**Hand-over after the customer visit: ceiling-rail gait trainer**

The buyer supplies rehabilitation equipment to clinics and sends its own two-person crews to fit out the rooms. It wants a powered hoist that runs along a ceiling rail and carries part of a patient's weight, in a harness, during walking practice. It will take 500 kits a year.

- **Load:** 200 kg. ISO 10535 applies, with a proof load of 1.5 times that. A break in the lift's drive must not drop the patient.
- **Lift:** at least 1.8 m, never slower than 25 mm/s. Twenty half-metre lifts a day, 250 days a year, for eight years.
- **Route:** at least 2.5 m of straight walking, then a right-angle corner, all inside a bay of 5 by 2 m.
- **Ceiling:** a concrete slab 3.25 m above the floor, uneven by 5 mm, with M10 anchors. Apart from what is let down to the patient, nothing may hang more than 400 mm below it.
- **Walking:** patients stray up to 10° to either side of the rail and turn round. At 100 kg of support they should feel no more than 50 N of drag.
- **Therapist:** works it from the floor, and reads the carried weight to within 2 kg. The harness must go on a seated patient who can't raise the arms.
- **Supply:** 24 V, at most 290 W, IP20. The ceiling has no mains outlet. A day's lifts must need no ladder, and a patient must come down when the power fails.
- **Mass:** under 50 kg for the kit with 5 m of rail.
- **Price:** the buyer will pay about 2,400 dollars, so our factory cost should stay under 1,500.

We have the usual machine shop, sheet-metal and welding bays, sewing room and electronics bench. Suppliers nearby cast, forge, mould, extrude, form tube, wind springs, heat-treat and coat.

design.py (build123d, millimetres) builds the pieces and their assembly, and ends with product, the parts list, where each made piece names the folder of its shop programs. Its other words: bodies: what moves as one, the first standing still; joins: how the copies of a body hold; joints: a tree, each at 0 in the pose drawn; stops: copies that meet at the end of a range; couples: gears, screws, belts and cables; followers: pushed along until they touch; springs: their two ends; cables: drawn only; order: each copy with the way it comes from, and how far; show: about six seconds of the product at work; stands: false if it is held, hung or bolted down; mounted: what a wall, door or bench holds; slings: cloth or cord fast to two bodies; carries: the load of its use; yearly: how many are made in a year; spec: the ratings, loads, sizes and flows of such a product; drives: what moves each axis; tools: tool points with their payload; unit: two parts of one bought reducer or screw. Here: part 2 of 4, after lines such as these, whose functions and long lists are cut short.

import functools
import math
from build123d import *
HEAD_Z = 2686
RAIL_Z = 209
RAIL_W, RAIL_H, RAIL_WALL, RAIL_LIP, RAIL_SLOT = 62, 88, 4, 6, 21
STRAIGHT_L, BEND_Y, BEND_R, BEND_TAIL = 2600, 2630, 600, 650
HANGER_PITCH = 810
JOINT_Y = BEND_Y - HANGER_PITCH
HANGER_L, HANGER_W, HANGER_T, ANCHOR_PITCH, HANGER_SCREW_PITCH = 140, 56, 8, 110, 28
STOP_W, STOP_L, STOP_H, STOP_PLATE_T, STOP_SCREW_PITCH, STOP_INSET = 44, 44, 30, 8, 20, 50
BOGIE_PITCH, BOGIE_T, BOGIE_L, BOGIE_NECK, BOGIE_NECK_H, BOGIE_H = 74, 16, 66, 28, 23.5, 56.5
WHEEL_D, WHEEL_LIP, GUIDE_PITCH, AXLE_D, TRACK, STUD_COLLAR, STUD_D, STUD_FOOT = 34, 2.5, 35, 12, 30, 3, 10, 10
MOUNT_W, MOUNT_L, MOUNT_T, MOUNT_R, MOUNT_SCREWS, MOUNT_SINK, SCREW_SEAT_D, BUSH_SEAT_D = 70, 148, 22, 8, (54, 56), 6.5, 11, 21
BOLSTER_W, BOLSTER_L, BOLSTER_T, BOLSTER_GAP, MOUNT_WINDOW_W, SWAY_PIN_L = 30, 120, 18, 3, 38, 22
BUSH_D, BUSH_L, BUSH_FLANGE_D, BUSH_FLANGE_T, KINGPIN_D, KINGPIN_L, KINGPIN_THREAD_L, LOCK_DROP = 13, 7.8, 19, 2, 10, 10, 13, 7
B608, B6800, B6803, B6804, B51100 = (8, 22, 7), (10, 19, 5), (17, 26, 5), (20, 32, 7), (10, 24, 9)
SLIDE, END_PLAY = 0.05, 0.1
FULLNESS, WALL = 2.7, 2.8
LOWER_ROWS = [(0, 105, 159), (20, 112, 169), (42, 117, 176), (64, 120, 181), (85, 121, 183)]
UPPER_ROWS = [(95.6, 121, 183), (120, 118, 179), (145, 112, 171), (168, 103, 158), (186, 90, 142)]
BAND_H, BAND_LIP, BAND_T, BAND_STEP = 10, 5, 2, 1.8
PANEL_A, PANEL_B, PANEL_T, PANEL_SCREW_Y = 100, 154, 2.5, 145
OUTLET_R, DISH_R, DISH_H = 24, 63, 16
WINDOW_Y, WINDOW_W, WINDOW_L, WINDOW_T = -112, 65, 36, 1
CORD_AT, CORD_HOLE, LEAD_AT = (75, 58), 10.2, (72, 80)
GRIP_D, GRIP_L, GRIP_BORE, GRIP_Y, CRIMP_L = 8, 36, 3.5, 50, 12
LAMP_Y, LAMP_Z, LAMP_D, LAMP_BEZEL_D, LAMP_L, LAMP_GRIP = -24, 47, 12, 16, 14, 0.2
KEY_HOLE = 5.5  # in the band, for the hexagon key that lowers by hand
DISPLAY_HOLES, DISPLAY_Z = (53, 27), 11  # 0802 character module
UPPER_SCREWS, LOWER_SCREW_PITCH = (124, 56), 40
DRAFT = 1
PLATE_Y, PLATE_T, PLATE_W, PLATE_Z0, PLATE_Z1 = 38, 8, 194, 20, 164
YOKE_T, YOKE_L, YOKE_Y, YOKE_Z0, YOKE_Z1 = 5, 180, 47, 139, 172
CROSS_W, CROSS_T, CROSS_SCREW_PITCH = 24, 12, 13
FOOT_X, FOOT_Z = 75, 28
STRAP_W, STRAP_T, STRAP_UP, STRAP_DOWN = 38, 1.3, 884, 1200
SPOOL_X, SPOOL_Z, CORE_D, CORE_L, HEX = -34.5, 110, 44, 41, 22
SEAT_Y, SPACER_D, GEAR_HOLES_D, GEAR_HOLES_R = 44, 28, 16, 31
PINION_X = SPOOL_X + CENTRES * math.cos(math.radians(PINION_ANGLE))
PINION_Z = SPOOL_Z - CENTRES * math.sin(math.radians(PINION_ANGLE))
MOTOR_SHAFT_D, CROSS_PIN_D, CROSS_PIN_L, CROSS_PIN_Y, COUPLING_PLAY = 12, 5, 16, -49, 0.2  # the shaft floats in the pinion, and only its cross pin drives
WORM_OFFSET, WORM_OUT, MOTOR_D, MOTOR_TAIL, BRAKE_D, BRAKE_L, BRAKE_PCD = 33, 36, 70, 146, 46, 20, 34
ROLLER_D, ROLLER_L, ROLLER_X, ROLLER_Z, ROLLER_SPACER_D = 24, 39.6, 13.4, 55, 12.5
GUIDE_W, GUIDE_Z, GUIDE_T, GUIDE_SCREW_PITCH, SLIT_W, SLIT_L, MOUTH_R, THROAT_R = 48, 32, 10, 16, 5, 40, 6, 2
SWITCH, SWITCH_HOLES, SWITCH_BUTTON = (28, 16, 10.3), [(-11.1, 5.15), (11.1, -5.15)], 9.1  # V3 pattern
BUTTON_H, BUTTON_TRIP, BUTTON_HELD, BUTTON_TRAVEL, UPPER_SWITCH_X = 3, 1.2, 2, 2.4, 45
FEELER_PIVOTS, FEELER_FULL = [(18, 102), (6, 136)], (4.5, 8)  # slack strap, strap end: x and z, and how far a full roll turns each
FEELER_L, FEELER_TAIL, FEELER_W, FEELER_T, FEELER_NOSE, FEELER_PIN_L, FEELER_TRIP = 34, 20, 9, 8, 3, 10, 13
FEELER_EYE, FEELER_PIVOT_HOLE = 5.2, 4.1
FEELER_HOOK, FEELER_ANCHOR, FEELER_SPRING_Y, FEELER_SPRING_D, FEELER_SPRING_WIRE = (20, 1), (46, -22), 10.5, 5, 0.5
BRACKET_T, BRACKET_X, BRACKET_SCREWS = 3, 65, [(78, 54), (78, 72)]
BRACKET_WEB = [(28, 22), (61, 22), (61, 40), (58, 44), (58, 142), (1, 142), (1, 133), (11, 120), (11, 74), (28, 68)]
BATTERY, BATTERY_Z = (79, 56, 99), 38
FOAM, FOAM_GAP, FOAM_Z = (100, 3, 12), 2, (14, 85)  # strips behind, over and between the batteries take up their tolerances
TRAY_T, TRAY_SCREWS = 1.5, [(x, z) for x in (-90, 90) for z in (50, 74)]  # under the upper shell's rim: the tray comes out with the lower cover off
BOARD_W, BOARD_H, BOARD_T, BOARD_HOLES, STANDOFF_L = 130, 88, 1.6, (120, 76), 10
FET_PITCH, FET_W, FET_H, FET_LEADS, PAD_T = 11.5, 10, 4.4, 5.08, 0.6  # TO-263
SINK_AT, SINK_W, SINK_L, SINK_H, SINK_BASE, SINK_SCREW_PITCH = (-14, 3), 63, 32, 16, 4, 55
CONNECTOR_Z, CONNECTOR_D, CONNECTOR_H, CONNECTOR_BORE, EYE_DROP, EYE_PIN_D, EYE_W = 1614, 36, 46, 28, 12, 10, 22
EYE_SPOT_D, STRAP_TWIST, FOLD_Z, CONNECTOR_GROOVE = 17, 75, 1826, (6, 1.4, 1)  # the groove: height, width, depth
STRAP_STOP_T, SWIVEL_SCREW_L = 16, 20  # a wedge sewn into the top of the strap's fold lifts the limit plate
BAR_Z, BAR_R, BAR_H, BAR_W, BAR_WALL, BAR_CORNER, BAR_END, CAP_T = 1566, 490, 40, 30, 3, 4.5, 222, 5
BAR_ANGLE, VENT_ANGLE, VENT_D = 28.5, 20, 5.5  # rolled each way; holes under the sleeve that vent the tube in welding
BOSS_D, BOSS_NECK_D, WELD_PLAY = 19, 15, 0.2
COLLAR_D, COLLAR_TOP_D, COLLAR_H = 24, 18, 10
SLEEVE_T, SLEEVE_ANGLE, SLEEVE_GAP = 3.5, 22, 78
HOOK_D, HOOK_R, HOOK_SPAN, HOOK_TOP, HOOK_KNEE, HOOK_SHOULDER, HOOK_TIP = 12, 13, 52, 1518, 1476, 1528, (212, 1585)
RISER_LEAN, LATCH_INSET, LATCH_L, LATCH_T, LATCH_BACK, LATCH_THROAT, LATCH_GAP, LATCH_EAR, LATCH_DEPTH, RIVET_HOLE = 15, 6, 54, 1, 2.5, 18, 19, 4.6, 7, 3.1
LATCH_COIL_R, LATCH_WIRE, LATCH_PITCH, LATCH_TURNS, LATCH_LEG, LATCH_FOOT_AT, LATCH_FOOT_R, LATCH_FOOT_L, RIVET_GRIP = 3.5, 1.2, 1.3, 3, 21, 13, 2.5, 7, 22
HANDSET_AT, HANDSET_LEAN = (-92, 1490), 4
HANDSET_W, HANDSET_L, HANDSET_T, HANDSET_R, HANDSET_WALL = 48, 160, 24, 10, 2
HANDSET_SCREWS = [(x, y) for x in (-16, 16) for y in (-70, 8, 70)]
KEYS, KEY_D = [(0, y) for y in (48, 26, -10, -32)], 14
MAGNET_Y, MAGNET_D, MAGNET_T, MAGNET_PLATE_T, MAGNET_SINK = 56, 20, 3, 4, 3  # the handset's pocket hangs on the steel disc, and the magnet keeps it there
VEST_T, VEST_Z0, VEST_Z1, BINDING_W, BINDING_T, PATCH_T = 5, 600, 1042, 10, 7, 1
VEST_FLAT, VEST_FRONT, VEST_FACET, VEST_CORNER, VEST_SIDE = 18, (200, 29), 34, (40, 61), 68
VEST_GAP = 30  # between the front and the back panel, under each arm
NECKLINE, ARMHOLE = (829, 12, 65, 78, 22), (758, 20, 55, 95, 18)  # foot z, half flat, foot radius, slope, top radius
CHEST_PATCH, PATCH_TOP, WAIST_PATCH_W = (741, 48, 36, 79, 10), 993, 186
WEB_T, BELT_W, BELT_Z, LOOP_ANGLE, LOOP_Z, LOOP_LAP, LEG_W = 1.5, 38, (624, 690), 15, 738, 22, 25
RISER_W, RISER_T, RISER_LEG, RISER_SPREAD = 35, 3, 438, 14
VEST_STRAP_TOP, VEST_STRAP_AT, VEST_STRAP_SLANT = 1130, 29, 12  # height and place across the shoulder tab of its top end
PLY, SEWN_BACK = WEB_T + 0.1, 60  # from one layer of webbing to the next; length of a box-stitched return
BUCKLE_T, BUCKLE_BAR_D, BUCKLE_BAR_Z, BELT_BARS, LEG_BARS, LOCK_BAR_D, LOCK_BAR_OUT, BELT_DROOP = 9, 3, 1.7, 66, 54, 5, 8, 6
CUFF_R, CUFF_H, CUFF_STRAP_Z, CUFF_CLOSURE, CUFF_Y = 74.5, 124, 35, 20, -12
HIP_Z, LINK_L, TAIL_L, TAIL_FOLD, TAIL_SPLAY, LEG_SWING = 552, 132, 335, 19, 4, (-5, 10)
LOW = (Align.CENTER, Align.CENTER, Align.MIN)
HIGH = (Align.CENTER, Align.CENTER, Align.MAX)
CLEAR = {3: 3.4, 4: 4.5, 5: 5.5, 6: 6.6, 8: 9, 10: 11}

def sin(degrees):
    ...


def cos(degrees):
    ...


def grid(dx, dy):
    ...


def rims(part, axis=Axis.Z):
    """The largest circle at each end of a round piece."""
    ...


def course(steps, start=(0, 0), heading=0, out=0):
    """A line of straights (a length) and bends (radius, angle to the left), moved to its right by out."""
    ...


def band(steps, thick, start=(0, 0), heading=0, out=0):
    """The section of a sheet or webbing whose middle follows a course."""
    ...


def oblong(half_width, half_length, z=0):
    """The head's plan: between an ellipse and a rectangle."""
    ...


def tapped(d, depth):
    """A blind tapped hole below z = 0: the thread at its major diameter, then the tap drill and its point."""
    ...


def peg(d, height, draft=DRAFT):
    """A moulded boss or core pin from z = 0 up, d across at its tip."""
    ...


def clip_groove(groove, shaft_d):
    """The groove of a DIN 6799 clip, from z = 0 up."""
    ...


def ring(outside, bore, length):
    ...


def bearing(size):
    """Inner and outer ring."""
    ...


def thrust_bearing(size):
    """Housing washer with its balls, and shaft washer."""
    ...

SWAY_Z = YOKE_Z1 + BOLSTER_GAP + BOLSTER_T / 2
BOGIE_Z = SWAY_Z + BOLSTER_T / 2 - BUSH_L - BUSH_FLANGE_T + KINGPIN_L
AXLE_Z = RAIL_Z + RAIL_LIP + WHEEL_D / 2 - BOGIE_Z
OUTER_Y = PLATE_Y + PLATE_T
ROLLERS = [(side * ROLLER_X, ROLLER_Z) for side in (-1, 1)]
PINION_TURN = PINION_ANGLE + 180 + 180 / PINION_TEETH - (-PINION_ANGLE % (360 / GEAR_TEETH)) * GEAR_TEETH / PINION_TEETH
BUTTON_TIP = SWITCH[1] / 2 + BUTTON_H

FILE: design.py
def make_feeler():
    """Its spring lays the nose on the strap. If that is slack, or three turns are left, the tail comes down on a switch."""
    with BuildPart() as part:
        with BuildSketch() as outline:
            with Locations((FEELER_NOSE, 0)):
                Rectangle(FEELER_W / 2, FEELER_L, align=(Align.MAX, Align.MAX))
            with Locations((0, -FEELER_NOSE)):
                Rectangle(FEELER_TAIL + 4, FEELER_NOSE + FEELER_W / 2, align=(Align.MIN, Align.MIN))
            fillet(outline.vertices().group_by(Axis.X)[-1], 2)
            Circle(FEELER_W / 2)
            with Locations((0, -FEELER_L)):
                Circle(FEELER_NOSE)
        extrude(amount=FEELER_T / 2, both=True)
        Hole(FEELER_EYE / 2)
        with Locations(FEELER_HOOK):
            Hole(3 / 2)
    return part.part


def facing_front(x, z, turn):
    return Pos(x, 0, z) * Rot(90, 0, 0) * Rot(0, 0, turn)


FEELER_SEATS = [facing_front(x, z, -math.degrees(math.asin((x - FEELER_NOSE - STRAP_T / 2) / FEELER_L))) for x, z in FEELER_PIVOTS]
TRIPPED = Rot(0, 0, -FEELER_TRIP)
SWITCH_SEATS = [facing_front(UPPER_SWITCH_X, GUIDE_Z, 0) * Rot(0, 180, 0),
                *(at * TRIPPED * Pos(FEELER_TAIL + SWITCH_BUTTON, BUTTON_TRIP - FEELER_NOSE - BUTTON_TIP) * Rot(0, 180, 0) for at in FEELER_SEATS)]
SWITCH_SCREWS = [(seat * Pos(hole)).position for seat in SWITCH_SEATS for hole in SWITCH_HOLES]
FEELER_SPRING_ENDS = [Vector(*FEELER_HOOK, FEELER_SPRING_Y), (TRIPPED * Pos(*FEELER_ANCHOR, FEELER_SPRING_Y)).position]
FEELER_SPRING_L = (FEELER_SPRING_ENDS[1] - FEELER_SPRING_ENDS[0]).length - 3
FEELER_ANCHORS = [at * Pos(FEELER_SPRING_ENDS[1]) for at in FEELER_SEATS]


def make_feeler_spring():
    return ring(FEELER_SPRING_D, FEELER_SPRING_D - 2 * FEELER_SPRING_WIRE, FEELER_SPRING_L)


def make_switch_bracket():
    bend, z0, z1 = 1.5 * BRACKET_T, BRACKET_SCREWS[0][1] - 8, BRACKET_SCREWS[1][1] + 8
    web_y = (SWITCH[2] + BRACKET_T) / 2
    with BuildPart() as part:
        steps = [8, (bend, 90), PLATE_Y - BRACKET_T / 2 - web_y - 2 * bend, (bend, -90), 16]
        extrude(Pos(0, 0, z0) * band(steps, BRACKET_T, (BRACKET_X - bend - 8, web_y)), z1 - z0)
        with BuildSketch(Plane.XZ.offset(-web_y)) as web:
            Polygon(*BRACKET_WEB, align=None)
            fillet(web.vertices(), 2)
        extrude(amount=BRACKET_T / 2, both=True)
        with Locations(Plane.XZ):
            with Locations([*BRACKET_SCREWS, *((at.X, at.Z) for at in SWITCH_SCREWS)]):
                Hole(3 / 2)
            with Locations(FEELER_PIVOTS):
                Hole(FEELER_PIVOT_HOLE / 2)
        with Locations(FEELER_ANCHORS):
            Hole(3 / 2)
    return part.part


# ---------------------------------------------------------------- batteries and controller

TRAY_Y = OUTER_Y + BATTERY[1] + FOAM_GAP
BOARD_Z = BATTERY_Z + BATTERY[2] / 2


def make_battery():
    with BuildPart() as part:
        Box(*BATTERY, align=LOW)
        fillet(part.edges(), 3)
        with Locations([(side * 27, -6, BATTERY[2]) for side in (-1, 1)]):
            Box(4.8, 0.8, 6, align=LOW)
    return part.part


def make_battery_tray():
    """The back wall's inner face lies at y = 0, the shelf's top at z = 0."""
    bend, half, deep, high = 1.5 * TRAY_T, BATTERY[0] + FOAM_GAP / 2 + 0.3, TRAY_Y - OUTER_Y, BATTERY[2]
    ear, wing = PLATE_W / 2 - half - 2 * TRAY_T, deep - 3 * TRAY_T
    with BuildPart() as part:
        steps = [ear, (bend, 90), wing, (bend, -90), 2 * (half - TRAY_T), (bend, -90), wing, (bend, 90), ear]
        extrude(Pos(0, 0, 6) * band(steps, TRAY_T, (-PLATE_W / 2, TRAY_T / 2 - deep)), high - 12)
        steps = [36, (bend, 90), high + FOAM_GAP - 2 * TRAY_T, (bend, 90), 14]
        extrude(Plane.YZ * band(steps, TRAY_T, (-36 - TRAY_T, -TRAY_T / 2)), half - 12, both=True)
        with Locations(Plane.XZ):
            with Locations([(x, z - BATTERY_Z) for x, z in TRAY_SCREWS]):
                Hole(CLEAR[4] / 2)
            with Locations([(x, high / 2 + z) for x, z in grid(*BOARD_HOLES)]):
                Hole(4.2 / 2)
        with BuildSketch(Plane.XZ):
            with Locations((-38, high / 2), (38, high / 2)):
                RectangleRounded(48, 50, 8)
        extrude(amount=-TRAY_T, mode=Mode.SUBTRACT)
    return part.part


def make_battery_pad():
    with BuildPart() as part:
        Box(*FOAM, align=(Align.CENTER, Align.MAX, Align.CENTER))
    return part.part


SINK_SCREWS = [(SINK_AT[0] + side * SINK_SCREW_PITCH / 2, SINK_AT[1]) for side in (-1, 1)]
HIGH_SIDES, LOW_SIDES = ([(SINK_AT[0] + side * k * FET_PITCH, SINK_AT[1]) for side in (-1, 1)] for k in (0.5, 1.5))


def make_controller():
    with BuildPart() as part:
        with BuildSketch():
            RectangleRounded(BOARD_W, BOARD_H, 3)
            with Locations(grid(*BOARD_HOLES) + SINK_SCREWS):
                Circle(3.2 / 2, mode=Mode.SUBTRACT)
        extrude(amount=BOARD_T)
    return part.part


def make_transistor():
    """TO-263, its leads toward +y."""
    with BuildPart() as part:
        Box(FET_W, 9.2, FET_H, align=LOW)
        with Locations((0, -1)):
            Box(FET_W, 9.2, 1.3, align=LOW)
        with Locations((0, 6.8)), GridLocations(FET_LEADS, 0, 2, 1):
            Box(0.8, 5, 0.5, align=LOW)
    return part.part


def sink_section():
    with BuildSketch() as section:
        Rectangle(SINK_W, SINK_BASE, align=(Align.CENTER, Align.MIN))
        with GridLocations(6.2, 0, 8, 1):
            Rectangle(2, SINK_H, align=(Align.CENTER, Align.MIN))
    return section.face()


def make_heat_sink():
    with BuildPart() as part:
        extrude(Plane.XZ * sink_section(), SINK_L / 2, both=True)
        with GridLocations(SINK_SCREW_PITCH, 0, 2, 1):
            Hole(3 / 2)
    return part.part


def make_thermal_pad():
    with BuildPart() as part:
        Box(4 * FET_PITCH, FET_W, PAD_T, align=LOW)
    return part.part


# ---------------------------------------------------------------- covers

LOWER_TOP, UPPER_FOOT, HEAD_H = LOWER_ROWS[-1][0], UPPER_ROWS[0][0], UPPER_ROWS[-1][0]
FLOOR_Z = 2 * PANEL_T
FOOT_SEAT = FOOT_Z - CROSS_T / 2
LOWER_SCREWS = grid(2 * FOOT_X, LOWER_SCREW_PITCH)


@functools.cache
def lower_skin(depth=0):
    """The lower shell's outer body at depth 0, the room in it at depth 1."""
    (_, foot_a, foot_b), *rows = LOWER_ROWS
    with BuildPart() as part:
        loft([oblong(foot_a - depth, foot_b, FLOOR_Z * depth), *(oblong(a - WALL * depth, b - WALL * depth, z) for z, a, b in rows)])
        if not depth:
            fillet(part.edges().sort_by(Axis.Z)[0], 3)
    return part.part


@functools.cache
def upper_skin(depth=0):
    *rows, (_, top_a, top_b) = UPPER_ROWS
    with BuildPart() as part:
        loft([*(oblong(a - WALL * depth, b - WALL * depth, z) for z, a, b in rows), oblong(top_a - depth, top_b - depth, HEAD_H - WALL * depth)])
        fillet(part.edges().sort_by(Axis.Z)[-1], 14 - WALL * depth)
    return part.part


def drafted(face, smaller, rise):
    """A prism from face to the smaller outline that lies rise above it."""
    return Solid.make_loft([face.outer_wire(), (Pos(0, 0, rise) * smaller).outer_wire()], ruled=True)


def pad(width, length, radius):
    with BuildSketch() as outline:
        RectangleRounded(width, length, radius)
    return outline.face()


@functools.cache
def lamp_seat():
    """On the lower shell's right side, its z pointing out."""
    at, normal = max(lower_skin().find_intersection_points(Axis((0, LAMP_Y, LAMP_Z), (1, 0, 0))), key=lambda hit: hit[0].X)
    return Location(Plane(at, z_dir=normal))


def lower_shell_blank():
    with BuildPart() as part:
        add(lower_skin())
        add(lower_skin(1), mode=Mode.SUBTRACT)
        add(drafted(oblong(PANEL_A + 0.5, PANEL_B + 0.5), oblong(PANEL_A + 0.3, PANEL_B + 0.3), PANEL_T), mode=Mode.SUBTRACT)
        with BuildSketch(Plane.XY.offset(PANEL_T)):
            add(oblong(PANEL_A - 6, PANEL_SCREW_Y - 7))
            with GridLocations(2 * FOOT_X + 20, 0, 2, 1):
                RectangleRounded(42, LOWER_SCREW_PITCH + 24, 10, mode=Mode.SUBTRACT)
            with Locations((FOOT_X + 10, CORD_AT[1] - 18)):
                RectangleRounded(42, 62, 10, mode=Mode.SUBTRACT)  # carries the stop switch
        extrude(amount=PANEL_T, mode=Mode.SUBTRACT)
        with Locations(CORD_AT):
            Hole(CORD_HOLE / 2)
        with Locations([(x, y, PANEL_T) for x, y in LOWER_SCREWS]):
            add(peg(14, FOOT_SEAT - PANEL_T))
            add(peg(9.5, FOOT_SEAT - 2 * PANEL_T), mode=Mode.SUBTRACT)
            Hole(CLEAR[4] / 2)
        with Locations([(0, side * PANEL_SCREW_Y, PANEL_T) for side in (-1, 1)]):
            add(peg(6.5, 9))
            Cylinder(2.3 / 2, 9, align=LOW, mode=Mode.SUBTRACT)
    return part.part


def make_lower_shell():
    with BuildPart() as part:
        add(lower_shell_blank())
        with Locations(lamp_seat()):
            Hole(LAMP_D / 2, 2 * WALL)
    return part.part


def make_lamp():
    with BuildPart() as part:
        Cylinder(LAMP_BEZEL_D / 2, 1.5, align=LOW)
        fillet(rims(part)[1], 1)
        Cylinder(LAMP_D / 2 - 1, 2, align=LOW)
        Cylinder((LAMP_D + LAMP_GRIP) / 2, LAMP_L, align=HIGH)  # over its crush ribs
        chamfer(rims(part), 0.4)
    return part.part


def make_upper_shell():
    drop = HEAD_H - YOKE_Z1
    with BuildPart() as part:
        add(upper_skin())
        add(upper_skin(1), mode=Mode.SUBTRACT)
        with BuildSketch(Plane.XY.offset(HEAD_H)):
            RectangleRounded(MOUNT_W + 1, MOUNT_L + 1, MOUNT_R + 0.5)
        extrude(amount=-WALL, mode=Mode.SUBTRACT)
        with Locations([Pos(x, y, HEAD_H) * Rot(180, 0, 0) for x, y in grid(*UPPER_SCREWS)]):
            add(peg(14, drop))
            add(peg(9.5, drop - PANEL_T), mode=Mode.SUBTRACT)
            Hole(CLEAR[4] / 2)
    return part.part


def band_blank():
    """Glued to the lower shell. The upper shell stands clear of it and slides on its lip, so that the covers don't bridge the load cell."""
    _, a, b = LOWER_ROWS[-1]
    half = BAND_H / 2
    layer = lambda inset, slope, height: drafted(oblong(a - inset, b - inset), oblong(a - inset - slope, b - inset - slope), height)
    with BuildPart() as part:
        add(layer(WALL + 0.3, 0.6, half + BAND_LIP))
        add(layer(WALL + 0.3 - BAND_STEP, 0.1, half))
        add(layer(WALL + 0.8 + BAND_T, -0.2, half + BAND_LIP), mode=Mode.SUBTRACT)
        mirror(about=Plane.XY)
    return part.part


KEY_AT = Pos(-LOWER_ROWS[-1][1], -OUTER_Y - WORM_OUT, PINION_Z + WORM_OFFSET - LOWER_TOP - BAND_H / 2) * Rot(0, -90, 0)


def make_band():
    with BuildPart() as part:
        add(band_blank())
        with Locations(KEY_AT):
            Hole(KEY_HOLE / 2, 2 * BAND_H)
    return part.part


def dish(lift):
    """All that lies under the underside's dished face, raised by lift."""
    with BuildPart() as part:
        with BuildSketch(Plane.XZ):
            with BuildLine():
                Spline((OUTLET_R, DISH_H + lift), (40 + lift / 4, 5 + lift), (DISH_R, lift), tangents=((1, -0.9), (1, 0)))
                Polyline((DISH_R, lift), (200, lift), (200, -20), (0, -20), (0, DISH_H + lift), (OUTLET_R, DISH_H + lift))
            make_face()
        revolve(axis=Axis.Z)
    return part.part


def make_underside():
    with BuildPart() as part:
        add(drafted(oblong(PANEL_A, PANEL_B), oblong(PANEL_A - 1, PANEL_B - 1), 30))
        add(dish(PANEL_T), mode=Mode.INTERSECT)
        add(dish(0), mode=Mode.SUBTRACT)
        Hole(OUTLET_R + 0.5)
        with Locations([(x, WINDOW_Y + y, PANEL_T) for x, y in grid(*DISPLAY_HOLES)]):
            add(peg(4.6, DISPLAY_Z - PANEL_T))
            with Locations((0, 0, DISPLAY_Z - PANEL_T)):
                Hole(1.7 / 2, 6)
        with BuildSketch(Pos(0, WINDOW_Y)):
            RectangleRounded(WINDOW_W + 0.4, WINDOW_L + 0.4, 4.2)
        extrude(amount=WINDOW_T, mode=Mode.SUBTRACT)
        with BuildSketch(Pos(0, WINDOW_Y)):
            RectangleRounded(44, 20, 2)
        extrude(amount=PANEL_T, mode=Mode.SUBTRACT)
        for d, places in ((CORD_HOLE, [CORD_AT]), (7, [LEAD_AT]), (3.2, [(0, -PANEL_SCREW_Y), (0, PANEL_SCREW_Y)])):
            with Locations(places):
                Hole(d / 2)
    return part.part


def make_window():
    with BuildPart() as part:
        extrude(pad(WINDOW_W, WINDOW_L, 4), WINDOW_T)
    return part.part


def make_display():
    with BuildPart() as part:
        Box(58, 32, BOARD_T, align=LOW)
        Box(45, 23, DISPLAY_Z - PANEL_T - 0.3, align=HIGH)
        with Locations(grid(*DISPLAY_HOLES)):
            Hole(2.5 / 2)
    return part.part


def make_pull_switch():
    with BuildPart() as part:
        Box(18, 20, 22, align=LOW)
        fillet(part.edges().filter_by(Axis.Z), 4)
        Cylinder(10 / 2, FLOOR_Z + 4, align=HIGH)
        with Locations(Pos(0, 0, -FLOOR_Z - 4) * Rot(180, 0, 0)):
            Hole(2.05, 20)
    return part.part


def make_lead_bush(wall):
    """Strain relief for the handset's lead; its groove takes a wall from z = 0 to z = wall."""
    with BuildPart() as part:
        Cone(3, 4.5, 12, align=HIGH)
        Cylinder(7 / 2, wall, align=LOW)
        with Locations((0, 0, wall)):
            Cone(4.1, 3.3, 2.5, align=LOW)
        Hole(2)
    return part.part


def make_cord_grip():
    with BuildPart() as part:
        Cylinder(GRIP_D / 2, GRIP_L)
        chamfer(rims(part), 1)
        Hole(GRIP_BORE / 2)
    return part.part


# ---------------------------------------------------------------- connector and spreader bar

EYE_FLATS = CONNECTOR_D - 2
BOSS_TOP = CONNECTOR_Z + BUSH_L + B51100[2] - SWIVEL_SCREW_L
CAP_Z = [BAR_Z - BAR_R + math.sqrt((BAR_R + side * BAR_H / 2) ** 2 - BAR_END**2) for side in (-1, 1)]
HOOK_X = BAR_END + CAP_T + HOOK_D / 2
HOOK_CORNERS = [(HOOK_X, HOOK_TOP), (HOOK_X, HOOK_KNEE), (HOOK_X + HOOK_SPAN, HOOK_KNEE - HOOK_SPAN * sin(RISER_LEAN) / cos(RISER_LEAN)),
                (HOOK_X + HOOK_SPAN, HOOK_SHOULDER), HOOK_TIP]
HOOK_NOSE = (Vector(HOOK_CORNERS[-2]) - Vector(HOOK_TIP)).normalized()
LATCH_PIVOT = Vector(HOOK_TIP) + HOOK_NOSE * LATCH_INSET
LATCH_REACH = Vector(BAR_END + CAP_T, CAP_Z[1]) - LATCH_PIVOT
LATCH_SHUT = math.degrees(math.atan2(LATCH_REACH.X, -LATCH_REACH.Y) + math.asin(LATCH_BACK / LATCH_REACH.length))
LATCH_OPEN = 21.8
LATCH_Y = (LATCH_GAP - HOOK_D) / 2 - 0.2  # its spring lies beside the rod


def connector_blank():
    with BuildPart() as part:
        Cylinder(CONNECTOR_D / 2, CONNECTOR_H, align=LOW)
        chamfer(rims(part), 1.5)
        with Locations((0, 0, CONNECTOR_H)):
            CounterBoreHole(BUSH_D / 2, CONNECTOR_BORE / 2, CONNECTOR_H - BUSH_L)
        chamfer(part.edges().group_by(Axis.Z)[-1].sort_by(SortBy.RADIUS)[0], 1)
        height, width, depth = CONNECTOR_GROOVE
        add(Pos(0, 0, height) * ring(CONNECTOR_D + 2, CONNECTOR_D - 2 * depth, width), mode=Mode.SUBTRACT)
    return part.part


def make_connector():
    """The flats run out at the top, which is the way in for the eye pin's clip."""
    with BuildPart() as part:
        add(connector_blank())
        with Locations([Rot(0, 0, turn) * Pos(0, EYE_FLATS / 2, CONNECTOR_H) for turn in (0, 180)]):
            Box(CONNECTOR_D, 2, EYE_DROP + EYE_SPOT_D / 2, align=(Align.CENTER, Align.MIN, Align.MAX), mode=Mode.SUBTRACT)
        with Locations(Plane.XZ), Locations((0, CONNECTOR_H - EYE_DROP)):
            Hole(EYE_PIN_D / 2)
    return part.part


def make_eye_pin():
    with BuildPart() as part:
        Cylinder(EYE_SPOT_D / 2 - 1, 5, align=HIGH)
        Cylinder((EYE_PIN_D - SLIDE) / 2, EYE_FLATS + 3.5, align=LOW)
        chamfer(rims(part), 0.5)
        add(Pos(0, 0, EYE_FLATS + 0.2) * clip_groove(8, EYE_PIN_D), mode=Mode.SUBTRACT)
    return part.part


def arch(grow, angle, wall=0):
    """The bar's rolled tube, grown on every side, over angle each way from its crown at the origin."""
    with BuildPart() as part:
        with BuildSketch(Plane.YZ):
            RectangleRounded(BAR_W + 2 * grow, BAR_H + 2 * grow, BAR_CORNER + grow)
            if wall:
                RectangleRounded(BAR_W + 2 * (grow - wall), BAR_H + 2 * (grow - wall), BAR_CORNER + grow - wall, mode=Mode.SUBTRACT)
        revolve(axis=Axis((0, 0, -BAR_R), (0, 1, 0)), revolution_arc=2 * angle)
    return part.part.rotate(Axis((0, 0, -BAR_R), (0, 1, 0)), -angle)


BAR_VENTS = [(side * BAR_R * sin(VENT_ANGLE), BAR_R * (cos(VENT_ANGLE) - 1)) for side in (-1, 1)]


def make_bar_tube():
    with BuildPart() as part:
        add(arch(0, BAR_ANGLE, BAR_WALL))
        Box(2 * BAR_END, BAR_R, BAR_R, mode=Mode.INTERSECT)
        Hole(BOSS_NECK_D / 2)
        with Locations((0, 0, -BAR_H / 2)):
            Hole(BOSS_D / 2, 2 * BAR_WALL)
        with Locations(Plane.XZ), Locations(BAR_VENTS):
            Hole(VENT_D / 2)
    return part.part


def bar_boss_blank():
    """Goes in from below: the tube's top wall rests on its shoulder, so no weld carries the patient."""
    with BuildPart() as part:
        with Locations((0, 0, -BAR_H / 2)):
            Cylinder((BOSS_D - WELD_PLAY) / 2, BAR_H - BAR_WALL - 0.1, align=LOW)
            Cylinder((BOSS_NECK_D - WELD_PLAY) / 2, BOSS_TOP - BAR_Z + BAR_H / 2, align=LOW)
        chamfer(rims(part), 0.8)
    return part.part


def make_bar_boss():
    with BuildPart() as part:
        add(bar_boss_blank())
        add(Pos(0, 0, BOSS_TOP - BAR_Z) * tapped(8, 16), mode=Mode.SUBTRACT)
        with Locations(Pos(0, -BOSS_NECK_D / 2, BOSS_TOP - BAR_Z - LOCK_DROP) * Rot(90, 0, 0)):
            Hole(4 / 2, BOSS_NECK_D / 2)
    return part.part


def make_bar_collar():
    """Welded round the hole in the tube's top wall."""
    with BuildPart() as part:
        Cone(COLLAR_D / 2, COLLAR_TOP_D / 2, COLLAR_H, align=LOW)
        Hole(BOSS_NECK_D / 2)
    return part.part


def make_bar_cap():
    with BuildPart() as part:
        extrude(pad(CAP_Z[1] - CAP_Z[0], BAR_W, BAR_CORNER), CAP_T)
    return part.part


def hook_line():
    with BuildLine(Plane.XZ) as line:
        FilletPolyline([(x - HOOK_X, z - HOOK_TOP) for x, z in HOOK_CORNERS], radius=HOOK_R)
    return line.wire()


def make_hook():
    with BuildPart() as part:
        sweep(Face(Wire.make_circle(HOOK_D / 2)), hook_line())
        chamfer([f.edge() for f in part.faces().filter_by(GeomType.PLANE)], 1)
        with Locations(Pos(LATCH_PIVOT.X - HOOK_X, 0, LATCH_PIVOT.Y - HOOK_TOP) * Rot(90, 0, 0)):
            Hole(RIVET_HOLE / 2)
    return part.part


def make_latch():
    """Hangs from the hook's tip, and its spring shuts it against the bar's cap; the pivot is the y axis."""
    bend, cheek, flange = 1.5 * LATCH_T, LATCH_GAP / 2 + LATCH_T / 2, LATCH_DEPTH - 2 * LATCH_T
    with BuildPart() as part:
        steps = [flange, (bend, 90), LATCH_GAP - 2 * LATCH_T, (bend, 90), flange]
        extrude(Pos(0, 0, -LATCH_L) * band(steps, LATCH_T, (LATCH_DEPTH - LATCH_BACK, cheek), 180), LATCH_L - LATCH_THROAT)
        with BuildSketch(Plane.XZ.offset(cheek), Plane.XZ.offset(-cheek)):
            Polygon((2 - LATCH_BACK, -LATCH_THROAT), (LATCH_DEPTH - LATCH_BACK, -LATCH_THROAT), (LATCH_EAR, 0), (-LATCH_EAR, 0), (2 - LATCH_BACK, 3 - LATCH_THROAT), align=None)
            Circle(LATCH_EAR)
            Circle(3.2 / 2, mode=Mode.SUBTRACT)
        extrude(amount=LATCH_T / 2, both=True)
    return part.part


def leg_lean(point, side):
    """The angle from plumb of a spring's leg that leaves its coil on that side and passes through a point below."""
    return math.degrees(math.atan2(point.X, -point.Y) - side * math.asin(LATCH_COIL_R / point.length))


LATCH_FOOT = (HOOK_NOSE * LATCH_FOOT_AT + HOOK_NOSE.rotate(Axis.Z, -90) * (HOOK_D + LATCH_WIRE) / 2).rotate(Axis.Z, -LATCH_SHUT)
LATCH_LEANS = leg_lean(Vector(LATCH_T + LATCH_WIRE / 2 - LATCH_BACK, -LATCH_THROAT), -1), leg_lean(LATCH_FOOT, 1)
LATCH_WRAP = 360 * LATCH_TURNS + 180 + LATCH_LEANS[0] - LATCH_LEANS[1]
LATCH_COIL_L = LATCH_PITCH * LATCH_WRAP / 360
LATCH_SHIN = math.sqrt(LATCH_FOOT.length**2 - LATCH_COIL_R**2) - LATCH_FOOT_R
LATCH_ROOTS = [Rot(0, -LATCH_LEANS[0], 0) * Pos(-LATCH_COIL_R, LATCH_COIL_L), Rot(0, -LATCH_LEANS[1], 0) * Pos(LATCH_COIL_R, 0)]

def make_latch_spring():
    """A torsion spring about the y axis: one leg bears on the latch's back, the other hooks under the rod."""
    with BuildPart() as part:
        with BuildSketch():
            with Locations((LATCH_COIL_R, LATCH_COIL_L / 2)):
                Rectangle(LATCH_WIRE + 0.04, LATCH_COIL_L + LATCH_WIRE + 0.04)
        revolve(axis=Axis.Y)
        with Locations(LATCH_ROOTS[0]):
            Cylinder(LATCH_WIRE / 2, LATCH_LEG, align=HIGH)
        shin = Plane.YZ * Wire(course([LATCH_SHIN, (LATCH_FOOT_R, -90), LATCH_FOOT_L], heading=-90))
        sweep(LATCH_ROOTS[1] * Face(Wire.make_circle(LATCH_WIRE / 2)), LATCH_ROOTS[1] * shin)
    return part.part


def make_sleeve_half():
    with BuildPart() as part:
        add(arch(SLEEVE_T, SLEEVE_ANGLE, SLEEVE_T))
        split(bisect_by=Plane.XZ)
        with BuildSketch(Plane.XZ):
            with Locations((0, BAR_H / 2 + SLEEVE_T)):
                Ellipse(SLEEVE_GAP / 2, 11)
        extrude(amount=BAR_W, mode=Mode.SUBTRACT)
    return part.part


# ---------------------------------------------------------------- handset (z from its back to its keys)

HANDSET_SEAM = HANDSET_T / 2
HANDSET_PORTS = [(7, 1), (8.2, -1)]  # lead at the top, charging socket at the foot


@functools.cache
def handset_skin(inset=0):
    """One half's outer body, or the room in it; the seam is at z = 0."""
    with BuildPart() as part:
        extrude(pad(HANDSET_W - 2 * inset, HANDSET_L - 2 * inset, HANDSET_R - inset), HANDSET_SEAM - inset, taper=2 * DRAFT)
        fillet(part.edges().group_by(Axis.Z)[-1], 3.5 - inset)
    return part.part


def handset_half():
    with BuildPart() as part:
        add(handset_skin())
        add(handset_skin(HANDSET_WALL), mode=Mode.SUBTRACT)
        for d, end in HANDSET_PORTS:
            with Locations(Pos(0, end * HANDSET_L / 2) * Rot(90, 0, 0)):
                Cylinder(d / 2, 3 * HANDSET_WALL, mode=Mode.SUBTRACT)
    return part.part


def make_handset_front():
    inner = HANDSET_SEAM - HANDSET_WALL
    with BuildPart() as part:
        add(handset_half())
        with Locations([Pos(x, y, inner) * Rot(180, 0, 0) for x, y in HANDSET_SCREWS]):
            add(peg(4.6, inner))
            add(Pos(0, 0, inner) * Rot(180, 0, 0) * peg(1.6, inner - 0.5, 0.6), mode=Mode.SUBTRACT)
        with Locations(KEYS):
            Hole(KEY_D / 2 + 0.3)
    return part.part


def make_handset_back():
    with BuildPart() as part:
        add(handset_half())
        with Locations([Pos(x, y, HANDSET_SEAM) * Rot(180, 0, 0) for x, y in HANDSET_SCREWS]):
            add(peg(7.4, HANDSET_SEAM - BOARD_T))
            add(peg(4.6, HANDSET_SEAM - BOARD_T - HANDSET_WALL), mode=Mode.SUBTRACT)
            Hole(2.5 / 2)
        with Locations(Pos(0, MAGNET_Y, HANDSET_SEAM) * Rot(180, 0, 0)):
            add(peg(MAGNET_D + 2 * HANDSET_WALL, MAGNET_SINK + MAGNET_T + HANDSET_WALL))
            add(peg(MAGNET_D + 0.2, MAGNET_SINK + MAGNET_T), mode=Mode.SUBTRACT)
    return part.part


def make_handset_board():
    length = HANDSET_L - 2 * HANDSET_WALL - 5
    with BuildPart() as part:
        with BuildSketch():
            RectangleRounded(HANDSET_W - 2 * HANDSET_WALL - 2, length, 6)
            with Locations((0, -length / 2)):
                RectangleRounded(18, 26, 2, mode=Mode.SUBTRACT)
            with Locations((0, length / 2)):
                RectangleRounded(12, 20, 2, mode=Mode.SUBTRACT)
            with Locations(HANDSET_SCREWS):
                Circle(2.4 / 2, mode=Mode.SUBTRACT)
        extrude(amount=BOARD_T)
    return part.part


def make_keypad():
    """Its mat lies against the inside of the front shell, at z = 0; four feet stand on the board."""
    span = KEYS[0][1] - KEYS[-1][1]
    with BuildPart() as part:
        with BuildSketch(Pos(0, KEYS[0][1] - span / 2)):
            RectangleRounded(KEY_D + 8, span + KEY_D + 8, 6)
        extrude(amount=-1)
        with Locations(KEYS):
            Cylinder(KEY_D / 2, HANDSET_WALL + 1.5, align=LOW)
            Cylinder(2, 4.8, align=HIGH)
        fillet(part.edges().group_by(Axis.Z)[-1], 1)
        with Locations([Pos(x, KEYS[0][1] - span / 2 + y) * Rot(180, 0, 0) for x, y in grid(KEY_D + 1, span + KEY_D - 2)]):
            add(peg(3, HANDSET_SEAM - HANDSET_WALL))
    return part.part


def make_charging_socket():
    with BuildPart() as part:
        Cylinder(5, 2, align=LOW)
        Cylinder(4, 8, align=HIGH)
        Cylinder(3.25, 13, align=HIGH)
        with Locations((0, 0, 2)):
            Hole(2.8, 9)
    return part.part


# ---------------------------------------------------------------- harness

QUARTER = [VEST_FLAT, VEST_FRONT, VEST_FACET, VEST_CORNER]
VEST_HALF_W, VEST_HALF_D, _ = course([*QUARTER, VEST_SIDE / 2])[-1] @ 1
FLANK = [VEST_FRONT, VEST_FACET, VEST_CORNER, VEST_SIDE, VEST_CORNER, VEST_FACET]
CURL_R = (BUCKLE_BAR_D + WEB_T) / 2
# Round a buckle's bar to the right, and down again onto its own standing part
TURN_BACK = [(CURL_R, -210), (CURL_R * (1 + cos(30)) - 3 * (1 - cos(30)) - PLY) / sin(30), (3, 30)]
TURN_BACK_L = -(course(TURN_BACK)[-1] @ 1).X
BINDING_OUT = BINDING_W / 2 - 1.5


def other_way(steps):
    return [(s[0], -s[1]) if isinstance(s, tuple) else s for s in steps]


def outside(steps, out):
    """The same left-hand bends, so much further out."""
    return [(s[0] + out, s[1]) if isinstance(s, tuple) else s for s in steps]


def joggle(offset, radius):
    """A step to the left."""
    return [(radius, 40), (offset - 2 * radius * (1 - cos(40))) / sin(40), (radius, -40)]


def creased(strip, way, crease, turn):
    """Straight webbing that runs along way, bent by turn about a slanting crease."""
    onward = (way - crease.direction * way.dot(crease.direction)).normalized()
    knife = Plane(crease.position, crease.direction, onward)
    near = strip.split(knife, Keep.BOTTOM)
    cut = knife.to_local_coords(near.faces().filter_by(knife)[0]).bounding_box()
    allowance = abs(cut.center().Y) * math.radians(turn)
    drift = allowance * way.dot(crease.direction) / way.dot(onward)
    section = knife * Pos(cut.center().X, cut.center().Y)
    between_selvedges = [(section * Pos(drift * k / 10, 0) * Face.make_rect(cut.size.X, 1.4 * cut.size.Y)).rotate(crease, turn * k / 10) for k in range(-1, 12)]
    with BuildPart() as part:
        revolve(section * Face.make_rect(cut.size.X + 4 * abs(drift), cut.size.Y), crease, turn)
        loft(between_selvedges, mode=Mode.INTERSECT)
        add(near)
        add((Pos(onward * -allowance) * strip.split(knife.offset(allowance), Keep.TOP)).rotate(crease, turn))
    return part.part


def opening(plane, scoop, grow=0):
    """A symmetric scoop right through the vest, open at the top; grow leaves so much more cloth."""
    foot, flat, radius, slope, top_radius = scoop
    rise = (VEST_Z1 - foot - (radius + top_radius) * (1 - cos(slope))) / sin(slope)
    right = course([flat, (radius, slope), rise, (top_radius, -slope)], (0, foot), 0, -grow)
    corner = right[-1] @ 1 + Vector(0, 60)
    right += [Edge.make_line(right[-1] @ 1, corner), Edge.make_line(corner, (0, corner.Y))]
    face = plane.offset(-300) * Face(Wire(right + [e.mirror(Plane.YZ) for e in right]))
    return Solid.extrude(face, plane.z_dir * 600).clean()


def cloth(edges, z0, z1):
    """The surface that stands on a course."""
    return Shell([Face.extrude(Pos(0, 0, z0) * edge, (0, 0, z1 - z0)) for edge in edges])


def vest_cloth(out, grow=0):
    """The front panel; the back one is the same. Only the belts join them, so the vest opens down both sides."""
    half = [*QUARTER[1:], (VEST_SIDE - VEST_GAP) / 2]
    sheet = cloth(course([*half[::-1], 2 * VEST_FLAT, *half], (-VEST_HALF_W, -VEST_GAP / 2), -90, out), VEST_Z0 - grow, VEST_Z1 + grow - 0.3)
    return sheet.cut(opening(Plane.XZ, NECKLINE, grow), opening(Plane.YZ, ARMHOLE, grow))


def front_cloth(z0, z1, out):
    """The vest's surface across the chest."""
    half = course(QUARTER[:3], (0, -VEST_HALF_D))[-1] @ 1
    steps = [VEST_FACET, VEST_FRONT, 2 * VEST_FLAT, VEST_FRONT, VEST_FACET]
    return cloth(course(steps, (-half.X, half.Y), -VEST_FRONT[1], out), z0, z1)


def binding(edges, step, oval=1):
    """Padded tape folded over the chain of edges of a cloth that wraps round the z axis, oval times wider than deep."""
    line = Wire(edges)
    count, sections = round(line.length / step), []
    for k in range(count + 1):
        at, way = line @ (k / count), line % (k / count)
        along_cloth = way.cross(Vector(at.X, at.Y * oval**2))
        sections.append(Face(Wire.make_ellipse(BINDING_W / 2, BINDING_T / 2, Plane(at, along_cloth, way))))
    with BuildPart() as part:
        loft(sections)
    return part.part


def upright(edge):
    return edge.bounding_box().size.X + edge.bounding_box().size.Y < 0.01


def make_vest():
    with BuildPart() as part:
        add(Solid.thicken(vest_cloth(VEST_T / 2), VEST_T))
    return part.part


def make_neck_binding():
    """Pressed flat where the vest straps cross it."""
    with BuildPart() as part:
        add(binding([e for e in vest_cloth(0, BINDING_OUT).edges() if e.center().Z > VEST_Z0 and not upright(e)], 8, VEST_HALF_W / VEST_HALF_D))
        add([make_vest_strap(), make_left_vest_strap()], mode=Mode.SUBTRACT)
    return part.part


def make_hem_binding():
    return binding(vest_cloth(0, BINDING_OUT).edges().group_by(Axis.Z)[0], 15, VEST_HALF_W / VEST_HALF_D)


def make_chest_patch():
    sheet = front_cloth(CHEST_PATCH[0] - 5, PATCH_TOP, VEST_T / 2 + PATCH_T) & opening(Plane.XZ, CHEST_PATCH)
    with BuildPart() as part:
        add(Solid.thicken(Shell(sheet.faces()).cut(opening(Plane.XZ, NECKLINE, -2)), PATCH_T))
    return part.part


def make_waist_patch():
    height = BELT_Z[1] - BELT_Z[0] - BELT_W
    with BuildPart() as outline:
        with BuildSketch(Plane.XZ):
            Trapezoid(WAIST_PATCH_W, height, 65, align=(Align.CENTER, Align.MIN))
        extrude(amount=2 * VEST_HALF_D)
    with BuildPart() as part:
        add(Solid.thicken(Shell((front_cloth(-5, height + 5, VEST_T / 2 + PATCH_T) & outline.part).faces()), PATCH_T))
    return part.part


BELT_OUT = (VEST_T + WEB_T) / 2
BELT_STEPS = outside([VEST_FLAT, *FLANK, (VEST_FRONT[0], VEST_FRONT[1] - BELT_DROOP)], BELT_OUT) + [TURN_BACK_L, *TURN_BACK]
BELT_BAR = course(BELT_STEPS, (0, VEST_HALF_D + BELT_OUT), 180)[-len(TURN_BACK)].arc_center


def make_vest_strap():
    """Carries the load past the padding: sewn to its riser above and through the shoulder tab, and on down the panel's inside to behind both belts."""
    run_on, knee = 60, VEST_Z1 + BINDING_OUT + BINDING_W / 2
    steps, start = [VEST_FLAT, VEST_FRONT, VEST_FACET + run_on], (0, -VEST_HALF_D)
    line = Wire(course(steps, start, 0, -BELT_OUT))
    across = lambda z: (line.length - run_on - VEST_FACET / 2 + VEST_STRAP_AT - (VEST_STRAP_TOP - z + WEB_T * (z < knee)) * sin(VEST_STRAP_SLANT) / cos(VEST_STRAP_SLANT)) / line.length
    level = lambda z: Plane(line @ across(z) + Vector(0, 0, z), line % across(z), (0, 0, 1))
    with BuildPart() as part:
        extrude(Pos(0, 0, VEST_Z0 + 5) * band(steps, WEB_T, start, 0, -BELT_OUT), knee - VEST_Z0 - 5)
        over_the_binding = band([*joggle(VEST_T, 6), VEST_STRAP_TOP - knee], WEB_T, (0, knee), 90)
        extrude(Plane(line @ 1, Vector(0, 0, 1).cross(line % 1), line % 1) * over_the_binding, VEST_FACET + run_on, dir=-(line % 1))
        loft([level(VEST_Z0 + (VEST_STRAP_TOP - VEST_Z0) * k / 10) * Face.make_rect(LEG_W / cos(VEST_STRAP_SLANT), 4 * VEST_T) for k in range(11)], mode=Mode.INTERSECT)
    return part.part


def make_left_vest_strap():
    with BuildPart() as part:
        add(mirror(make_vest_strap(), Plane.YZ, mode=Mode.PRIVATE))
    return part.part


def make_belt():
    """Sewn to the back panel only. One end is sewn back on the buckle; the other runs through its ladder lock and lies back round the flank, over the hip link."""
    front = (VEST_FRONT[0], VEST_FRONT[1] - BELT_DROOP)
    facet, side = VEST_FACET + 2 * PLY / sin(VEST_CORNER[1]), VEST_SIDE - 4 * PLY * cos(VEST_CORNER[1]) / sin(VEST_CORNER[1])
    sewn_end, free_end = [(VEST_FRONT[0], math.degrees(SEWN_BACK / VEST_FRONT[0]))], [front, facet, VEST_CORNER, side, VEST_CORNER, 4]
    half = lambda end: band(BELT_STEPS + other_way(outside(end, BELT_OUT + PLY)), WEB_T, (0, VEST_HALF_D + BELT_OUT), 180)
    with BuildPart() as part:
        extrude(half(free_end), BELT_W / 2, both=True)
        extrude(half(sewn_end).mirror(Plane.YZ), BELT_W / 2, both=True)
    return part.part


def webbing(steps, width):
    """A strip that hangs from the origin; its back lies in x = 0, and a bend to the left takes it toward +x."""
    with BuildPart() as part:
        extrude(Plane.XZ * band(steps, WEB_T, (WEB_T / 2, 0), -90), width / 2, both=True)
    return part.part


def make_belt_loop():
    """The belts slide through it. It goes round the hem, and both its ends are sewn to the vest strap."""
    top = [LOOP_LAP, *joggle(2 * PLY + 0.1, 3)]
    return webbing([*top, LOOP_Z - (course(top)[-1] @ 1).X - VEST_Z0 + BINDING_OUT, (5.8, -180), SEWN_BACK + 10], BELT_W)


def make_link():
    return webbing([LINK_L, *other_way(TURN_BACK), SEWN_BACK], LEG_W)


def hanging_end(length, top=22, splay=TAIL_SPLAY):
    """The free end of a strap, sewn into a pull loop."""
    return [top, (10, -splay), length - top, (6, -190), SEWN_BACK - 2]


def make_tail():
    """Sewn across both straps of a cuff; it runs up through the hip buckle's ladder lock, and its free end sets the cuff's height."""
    return webbing([LINK_L + 2 * CUFF_STRAP_Z, *other_way(TURN_BACK), *hanging_end(TAIL_L)], LEG_W)


def buckle(web_w, bars, droop=0):
    """Side-release buckle, plug and socket shut; its back lies at z = 0, the webbing runs along x. The ladder lock at +x pinches the free end on the standing part."""
    width, bar = web_w + 8, Vector(bars / 2, BUCKLE_BAR_Z)
    lock = bar + Vector(LOCK_BAR_OUT, PLY + (WEB_T + LOCK_BAR_D) / 2 - CURL_R).rotate(Axis.Z, -droop)
    with BuildPart() as part:
        extrude(pad(bars + 8, width, 3), BUCKLE_T)
        chamfer(part.edges().group_by(Axis.Z)[-1], 1)
        with Locations([(side * bars / 2, 0) for side in (-1, 1)]):
            Box(13, web_w + 1, BUCKLE_T, align=LOW, mode=Mode.SUBTRACT)
        with BuildSketch(Plane.XY.offset(BUCKLE_T)):
            with Locations([(2, side * (width / 2 + 1)) for side in (-1, 1)]):
                Circle(width / 3.6)
            with Locations((-bars / 4, 0)):
                Rectangle(1, width)
        extrude(amount=-2.5, mode=Mode.SUBTRACT)
        with Locations([Pos(side * bars / 2, 0, BUCKLE_BAR_Z) * Rot(90, 0, 0) for side in (-1, 1)]):
            Cylinder(BUCKLE_BAR_D / 2, web_w + 2)
        with BuildSketch(Plane.XZ.offset(web_w / 2 + 2), Plane.XZ.offset(-web_w / 2 - 2)):
            SlotCenterPoint((Vector(bars / 2, BUCKLE_T / 2) + lock) / 2, lock, LOCK_BAR_D + 1)
        extrude(amount=1.4, both=True)
        with Locations(Plane.XZ), Locations(lock):
            Cylinder(LOCK_BAR_D / 2, web_w + 2)
    return part.part


def cuff_cloth(out, grow=0):
    """Wraps the thigh and closes at -y; the lapping end has round corners."""
    start = math.degrees((BINDING_W / 2 - grow) / CUFF_R)
    steps = [(CUFF_R, 360 - start - math.degrees(BINDING_W / CUFF_R)), BINDING_W / 2]
    sheet = cloth(course(steps, (CUFF_R * sin(start), -CUFF_R * cos(start)), start, out), -CUFF_H / 2 - grow, CUFF_H / 2 + grow)
    with BuildPart() as corners:
        with BuildSketch(Plane.XZ.offset(CUFF_R)):
            Rectangle(20, 2 * CUFF_H, align=(Align.MIN, Align.CENTER))
            with Locations((BINDING_W / 2 - grow - 0.1, 0)):
                RectangleRounded(60, CUFF_H + 2 * grow + 0.2, 14 + grow, align=(Align.MIN, Align.CENTER), mode=Mode.SUBTRACT)
        extrude(amount=12, both=True)
    return sheet.cut(corners.part)


def make_cuff():
    with BuildPart() as part:
        add(Solid.thicken(cuff_cloth(VEST_T / 2), VEST_T))
    return part.part


def make_cuff_binding():
    return binding([e for e in cuff_cloth(0, BINDING_OUT).edges() if not (upright(e) and e.center().X < 0)], 6)


CUFF_STRAP_R = CUFF_R + BELT_OUT
CUFF_BAR = Vector(LEG_BARS / 2, -CUFF_R - BINDING_T / 2 - BUCKLE_BAR_Z - 1)
CUFF_DROOP = math.degrees(math.acos((CUFF_STRAP_R + CURL_R) / CUFF_BAR.length) + math.atan2(CUFF_BAR.X, -CUFF_BAR.Y))


def make_left_cuff_strap(top=28, splay=TAIL_SPLAY):
    """One length: sewn back on the buckle, round the cuff, through the ladder lock at -x, then folded down as the tail that draws it tight."""
    steps = [(CUFF_STRAP_R, 180 - CUFF_DROOP), math.sqrt(CUFF_BAR.length**2 - (CUFF_STRAP_R + CURL_R) ** 2), *TURN_BACK]
    last, down = course(steps, (0, CUFF_STRAP_R), 180)[-1], Vector(0, 0, -1)
    at, way = last @ 1, last % 1
    out = way.cross(down)
    tail = Plane(at + out * WEB_T / 2, -out, -way) * webbing(hanging_end(TAIL_FOLD + TAIL_L, TAIL_FOLD + top, splay), LEG_W).mirror(Plane.YZ.offset(WEB_T / 2))
    sewn_end = (CUFF_STRAP_R + PLY, -math.degrees((SEWN_BACK + TURN_BACK_L - steps[1]) / CUFF_STRAP_R))
    with BuildPart() as part:
        extrude(band(steps, WEB_T, (0, CUFF_STRAP_R), 180), LEG_W / 2, both=True)
        extrude(band([*steps, steps[1] - TURN_BACK_L, sewn_end], WEB_T, (0, CUFF_STRAP_R), 180).mirror(Plane.YZ), LEG_W / 2, both=True)
        add(creased(tail.solid(), way, Axis(at + way * TAIL_FOLD + out * CURL_R, -way - down), 180))
    return part.part


def make_plumb_tail():
    """The left cuff's lower strap, whose tail hangs plumb."""
    return make_left_cuff_strap(46, -LEG_SWING[1])


def make_cuff_strap():
    with BuildPart() as part:
        add(mirror(make_left_cuff_strap(), Plane.YZ, mode=Mode.PRIVATE))
    return part.part


RISER_SEAT = hook_line().edges().filter_by(GeomType.LINE).sort_by(Axis.Z)[0].center() + Vector(HOOK_X, 0, HOOK_TOP)


def make_riser():
    """An eye round the hook, at the origin, and two legs; a long slanting crease lays each flat on its shoulder tab."""
    hang = Plane((0, 0, 0), x_dir=(-sin(RISER_LEAN), 0, -cos(RISER_LEAN)), z_dir=(-cos(RISER_LEAN), 0, sin(RISER_LEAN)))
    crown = (HOOK_D + RISER_T) / 2
    steps, start = [(crown, -78), 26, (20, -36), 19.6, (10, 24 + RISER_SPREAD)], (-crown - 0.6, 0)
    fork = course(steps, start, 90)[-1]
    strip = lambda section: Solid.extrude(hang.offset(-RISER_W / 2) * section, hang.z_dir * RISER_W)
    way = hang.from_local_coords(fork % 1)
    leg = Plane(hang.from_local_coords(fork @ 1), z_dir=hang.z_dir.cross(way))
    facet = course(QUARTER, (0, -VEST_HALF_D), 0, (VEST_T + RISER_T) / 2)[2]
    tab = Plane(facet @ 0.5 - RISER_SEAT, z_dir=(facet % 0).cross(Vector(0, 0, 1)))
    crease = Axis(leg.offset(-1.5 * RISER_T).intersect(tab.offset(-1.5 * RISER_T)).position, leg.z_dir.cross(tab.z_dir))
    with BuildPart() as part:
        add(strip(band(steps, RISER_T, start, 90)))
        add(creased(strip(band([RISER_LEG], RISER_T, fork @ 1, RISER_SPREAD)), way, crease, leg.z_dir.get_angle(tab.z_dir)))
        mirror(about=Plane.XZ)
    return part.part


# ---------------------------------------------------------------- places

HEAD = Pos(0, 0, HEAD_Z)
RAIL = HEAD * Pos(0, 0, RAIL_Z)
FLIP = Rot(180, 0, 0)
SIDES = (-1, 1)


def along_y(x, y, z, way=1):
    """In the head, with the piece's z along +y or -y."""
    return HEAD * Pos(x, y, z) * Rot(-90 * way, 0, 0)


def between_pins(start, end):
    return Location(Plane(start, z_dir=end - start).offset(1.5))


def on_bend(angle, beyond=0):
    """A place on the rail's bend, or so far beyond it."""
    return RAIL * Pos(-BEND_R, BEND_Y) * Rot(0, 0, angle) * Pos(BEND_R, beyond)


HANGERS = [*(RAIL * Pos(0, BEND_Y - k * HANGER_PITCH) for k in range(5)), on_bend(45), on_bend(90, BEND_TAIL - 150)]
ANCHORS = [at * Pos(side * ANCHOR_PITCH / 2, 0, RAIL_H) for at in HANGERS for side in SIDES]
STOPS = [RAIL * Pos(0, JOINT_Y - STRAIGHT_L + STOP_INSET), on_bend(90, BEND_TAIL - STOP_INSET)]
BOGIES = [HEAD * Pos(0, side * BOGIE_PITCH / 2, BOGIE_Z) * Rot(0, 0, 90 + 90 * side) for side in SIDES]
STUDS = [bogie * Pos(0, side * GUIDE_PITCH / 2, BOGIE_H) for bogie in BOGIES for side in SIDES]
WHEELS = [*(bogie * Pos(side * TRACK / 2, 0, AXLE_Z) * Rot(0, side * 90, 0) for bogie in BOGIES for side in SIDES), *(stud * Pos(0, 0, STUD_COLLAR) for stud in STUDS)]
MOUNT = HEAD * Pos(0, 0, YOKE_Z1)
SWAY = HEAD * Pos(0, 0, SWAY_Z)
KINGPINS = [SWAY * Pos(0, side * BOGIE_PITCH / 2, BOLSTER_T / 2 - BUSH_L) for side in SIDES]
SPOOL = along_y(SPOOL_X, 0, SPOOL_Z)
PINION = along_y(PINION_X, 0, PINION_Z) * Rot(0, 0, PINION_TURN)
MOTOR_SHAFT = PINION * Rot(0, 0, -math.degrees(COUPLING_PLAY / (CROSS_PIN_L - 1)))  # the load keeps the pin against the slot's flanks
MOTOR = along_y(PINION_X, -OUTER_Y, PINION_Z, -1)
BRAKE = MOTOR * Pos(MOTOR_TAIL, WORM_OFFSET, WORM_OUT) * Rot(0, 90, 0)
SPOOL_SEATS = [along_y(SPOOL_X, side * (SEAT_Y - B6804[2]), SPOOL_Z, side) for side in SIDES]
PINION_SEATS = [along_y(PINION_X, side * PLATE_Y, PINION_Z, side) for side in SIDES]
ROLLER_SEATS = [along_y(x, side * (ROLLER_L / 2 - B6800[2]), z, side) for x, z in ROLLERS for side in SIDES]
SWITCHES = [HEAD * seat for seat in SWITCH_SEATS]
BUTTONS_PRESSED = (BUTTON_HELD, 0, 0)
BUTTONS = [at * Pos(SWITCH_BUTTON, BUTTON_TIP - pressed) * Rot(90, 0, 0) for at, pressed in zip(SWITCHES, BUTTONS_PRESSED)]
FEELERS = [HEAD * seat for seat in FEELER_SEATS]
FEELER_FEET = [at * Pos(0, 0, -SWITCH[2] / 2) for at in FEELERS]
TRAY = HEAD * Pos(0, TRAY_Y, BATTERY_Z)
PADS = [*(Pos(0, 0, z) for z in FOAM_Z), Pos(0, -FOAM[2] / 2 - 3.5, BATTERY[2] + FOAM_GAP) * Rot(90, 0, 0), Pos(-FOAM_GAP / 2, -BATTERY[1] / 2, FOAM[0] / 2) * Rot(0, 0, 90) * Rot(0, 90, 0)]
BOARD = HEAD * Location(Plane((0, TRAY_Y + STANDOFF_L, BOARD_Z), x_dir=(-1, 0, 0), z_dir=(0, 1, 0)))
PULL = HEAD * Pos(*CORD_AT, FLOOR_Z)
CONNECTOR = Pos(0, 0, CONNECTOR_Z) * Rot(0, 0, STRAP_TWIST)
EYE = CONNECTOR * Pos(0, -EYE_FLATS / 2, CONNECTOR_H - EYE_DROP) * Rot(-90, 0, 0)
BAR = Pos(0, 0, BAR_Z)
ENDS = [Rot(0, 0, 0), Rot(0, 0, 180)]
LATCHES = [end * Pos(LATCH_PIVOT.X, 0, LATCH_PIVOT.Y) * Rot(0, -LATCH_SHUT, 0) for end in ENDS]
LATCH_SPRINGS = [at * Pos(0, (HOOK_D + LATCH_WIRE) / 2 + 0.25) for at in LATCHES]
HANDSET = Pos(HANDSET_AT[0], BAR_W / 2 + SLEEVE_T + MAGNET_PLATE_T - MAGNET_SINK + HANDSET_SEAM, HANDSET_AT[1]) * Rot(0, HANDSET_LEAN, 0) * Rot(90, 180, 0)
HANDSET_BACK = HANDSET * Rot(0, 180, 0)
HANDSET_TOP, HANDSET_FOOT = (HANDSET * Pos(0, end * HANDSET_L / 2) * Rot(-90 * end, 0, 0) for end in (1, -1))
GRIP, CRIMP = Pos(6, GRIP_Y, 1432), Pos(-4, GRIP_Y, 1468) * Rot(0, -40, 0)
HIP_X = VEST_HALF_W + VEST_T / 2 + WEB_T
HIP_BAR_X = HIP_X + WEB_T + BUCKLE_BAR_D / 2
HIPS = [Pos(0, CUFF_Y) * end for end in ENDS]
LEGS = [hip * Pos(HIP_BAR_X, 0, HIP_Z + LEG_BARS / 2) * Rot(0, -swing, 0) * Pos(HIP_X - HIP_BAR_X, 0, -LEG_BARS) for hip, swing in zip(HIPS, LEG_SWING)]
CUFFS = [leg * Pos(-CUFF_STRAP_R - WEB_T / 2, 0, LEG_W / 2 - LINK_L - CUFF_STRAP_Z) * turn for leg, turn in zip(LEGS, ENDS)]
CLOSURES = [CUFFS[0] * Rot(0, 0, CUFF_CLOSURE), CUFFS[1] * Rot(0, 180, 0) * Rot(0, 0, CUFF_CLOSURE)]
CUFF_STRAPS = [cuff * Rot(0, 0, -side * CUFF_CLOSURE) * Pos(0, 0, level * CUFF_STRAP_Z) for cuff, side in zip(CUFFS, SIDES) for level in (1, -1)]
CUFF_BUCKLES = [at * Pos(0, CUFF_BAR.Y + BUCKLE_BAR_Z) * Rot(90, 0, 0) * ENDS[k // 2] for k, at in enumerate(CUFF_STRAPS)]

if __name__ == "__main__":
    part = {name[5:]: make() for name, make in list(globals().items()) if name.startswith("make_") and make.__module__ == __name__ and name != "make_lead_bush"}
    b608, b6800, b6803, b6804 = (bearing(size) for size in (B608, B6800, B6803, B6804))
    b51100 = thrust_bearing(B51100)

    def put(shape, places):
        return [place * shape for place in places]

    assembly = Compound(children=[
        RAIL * Pos(0, JOINT_Y) * part["straight_rail"],  # Straight rail-1
        RAIL * Pos(0, JOINT_Y) * part["curved_rail"],  # Curved rail-1
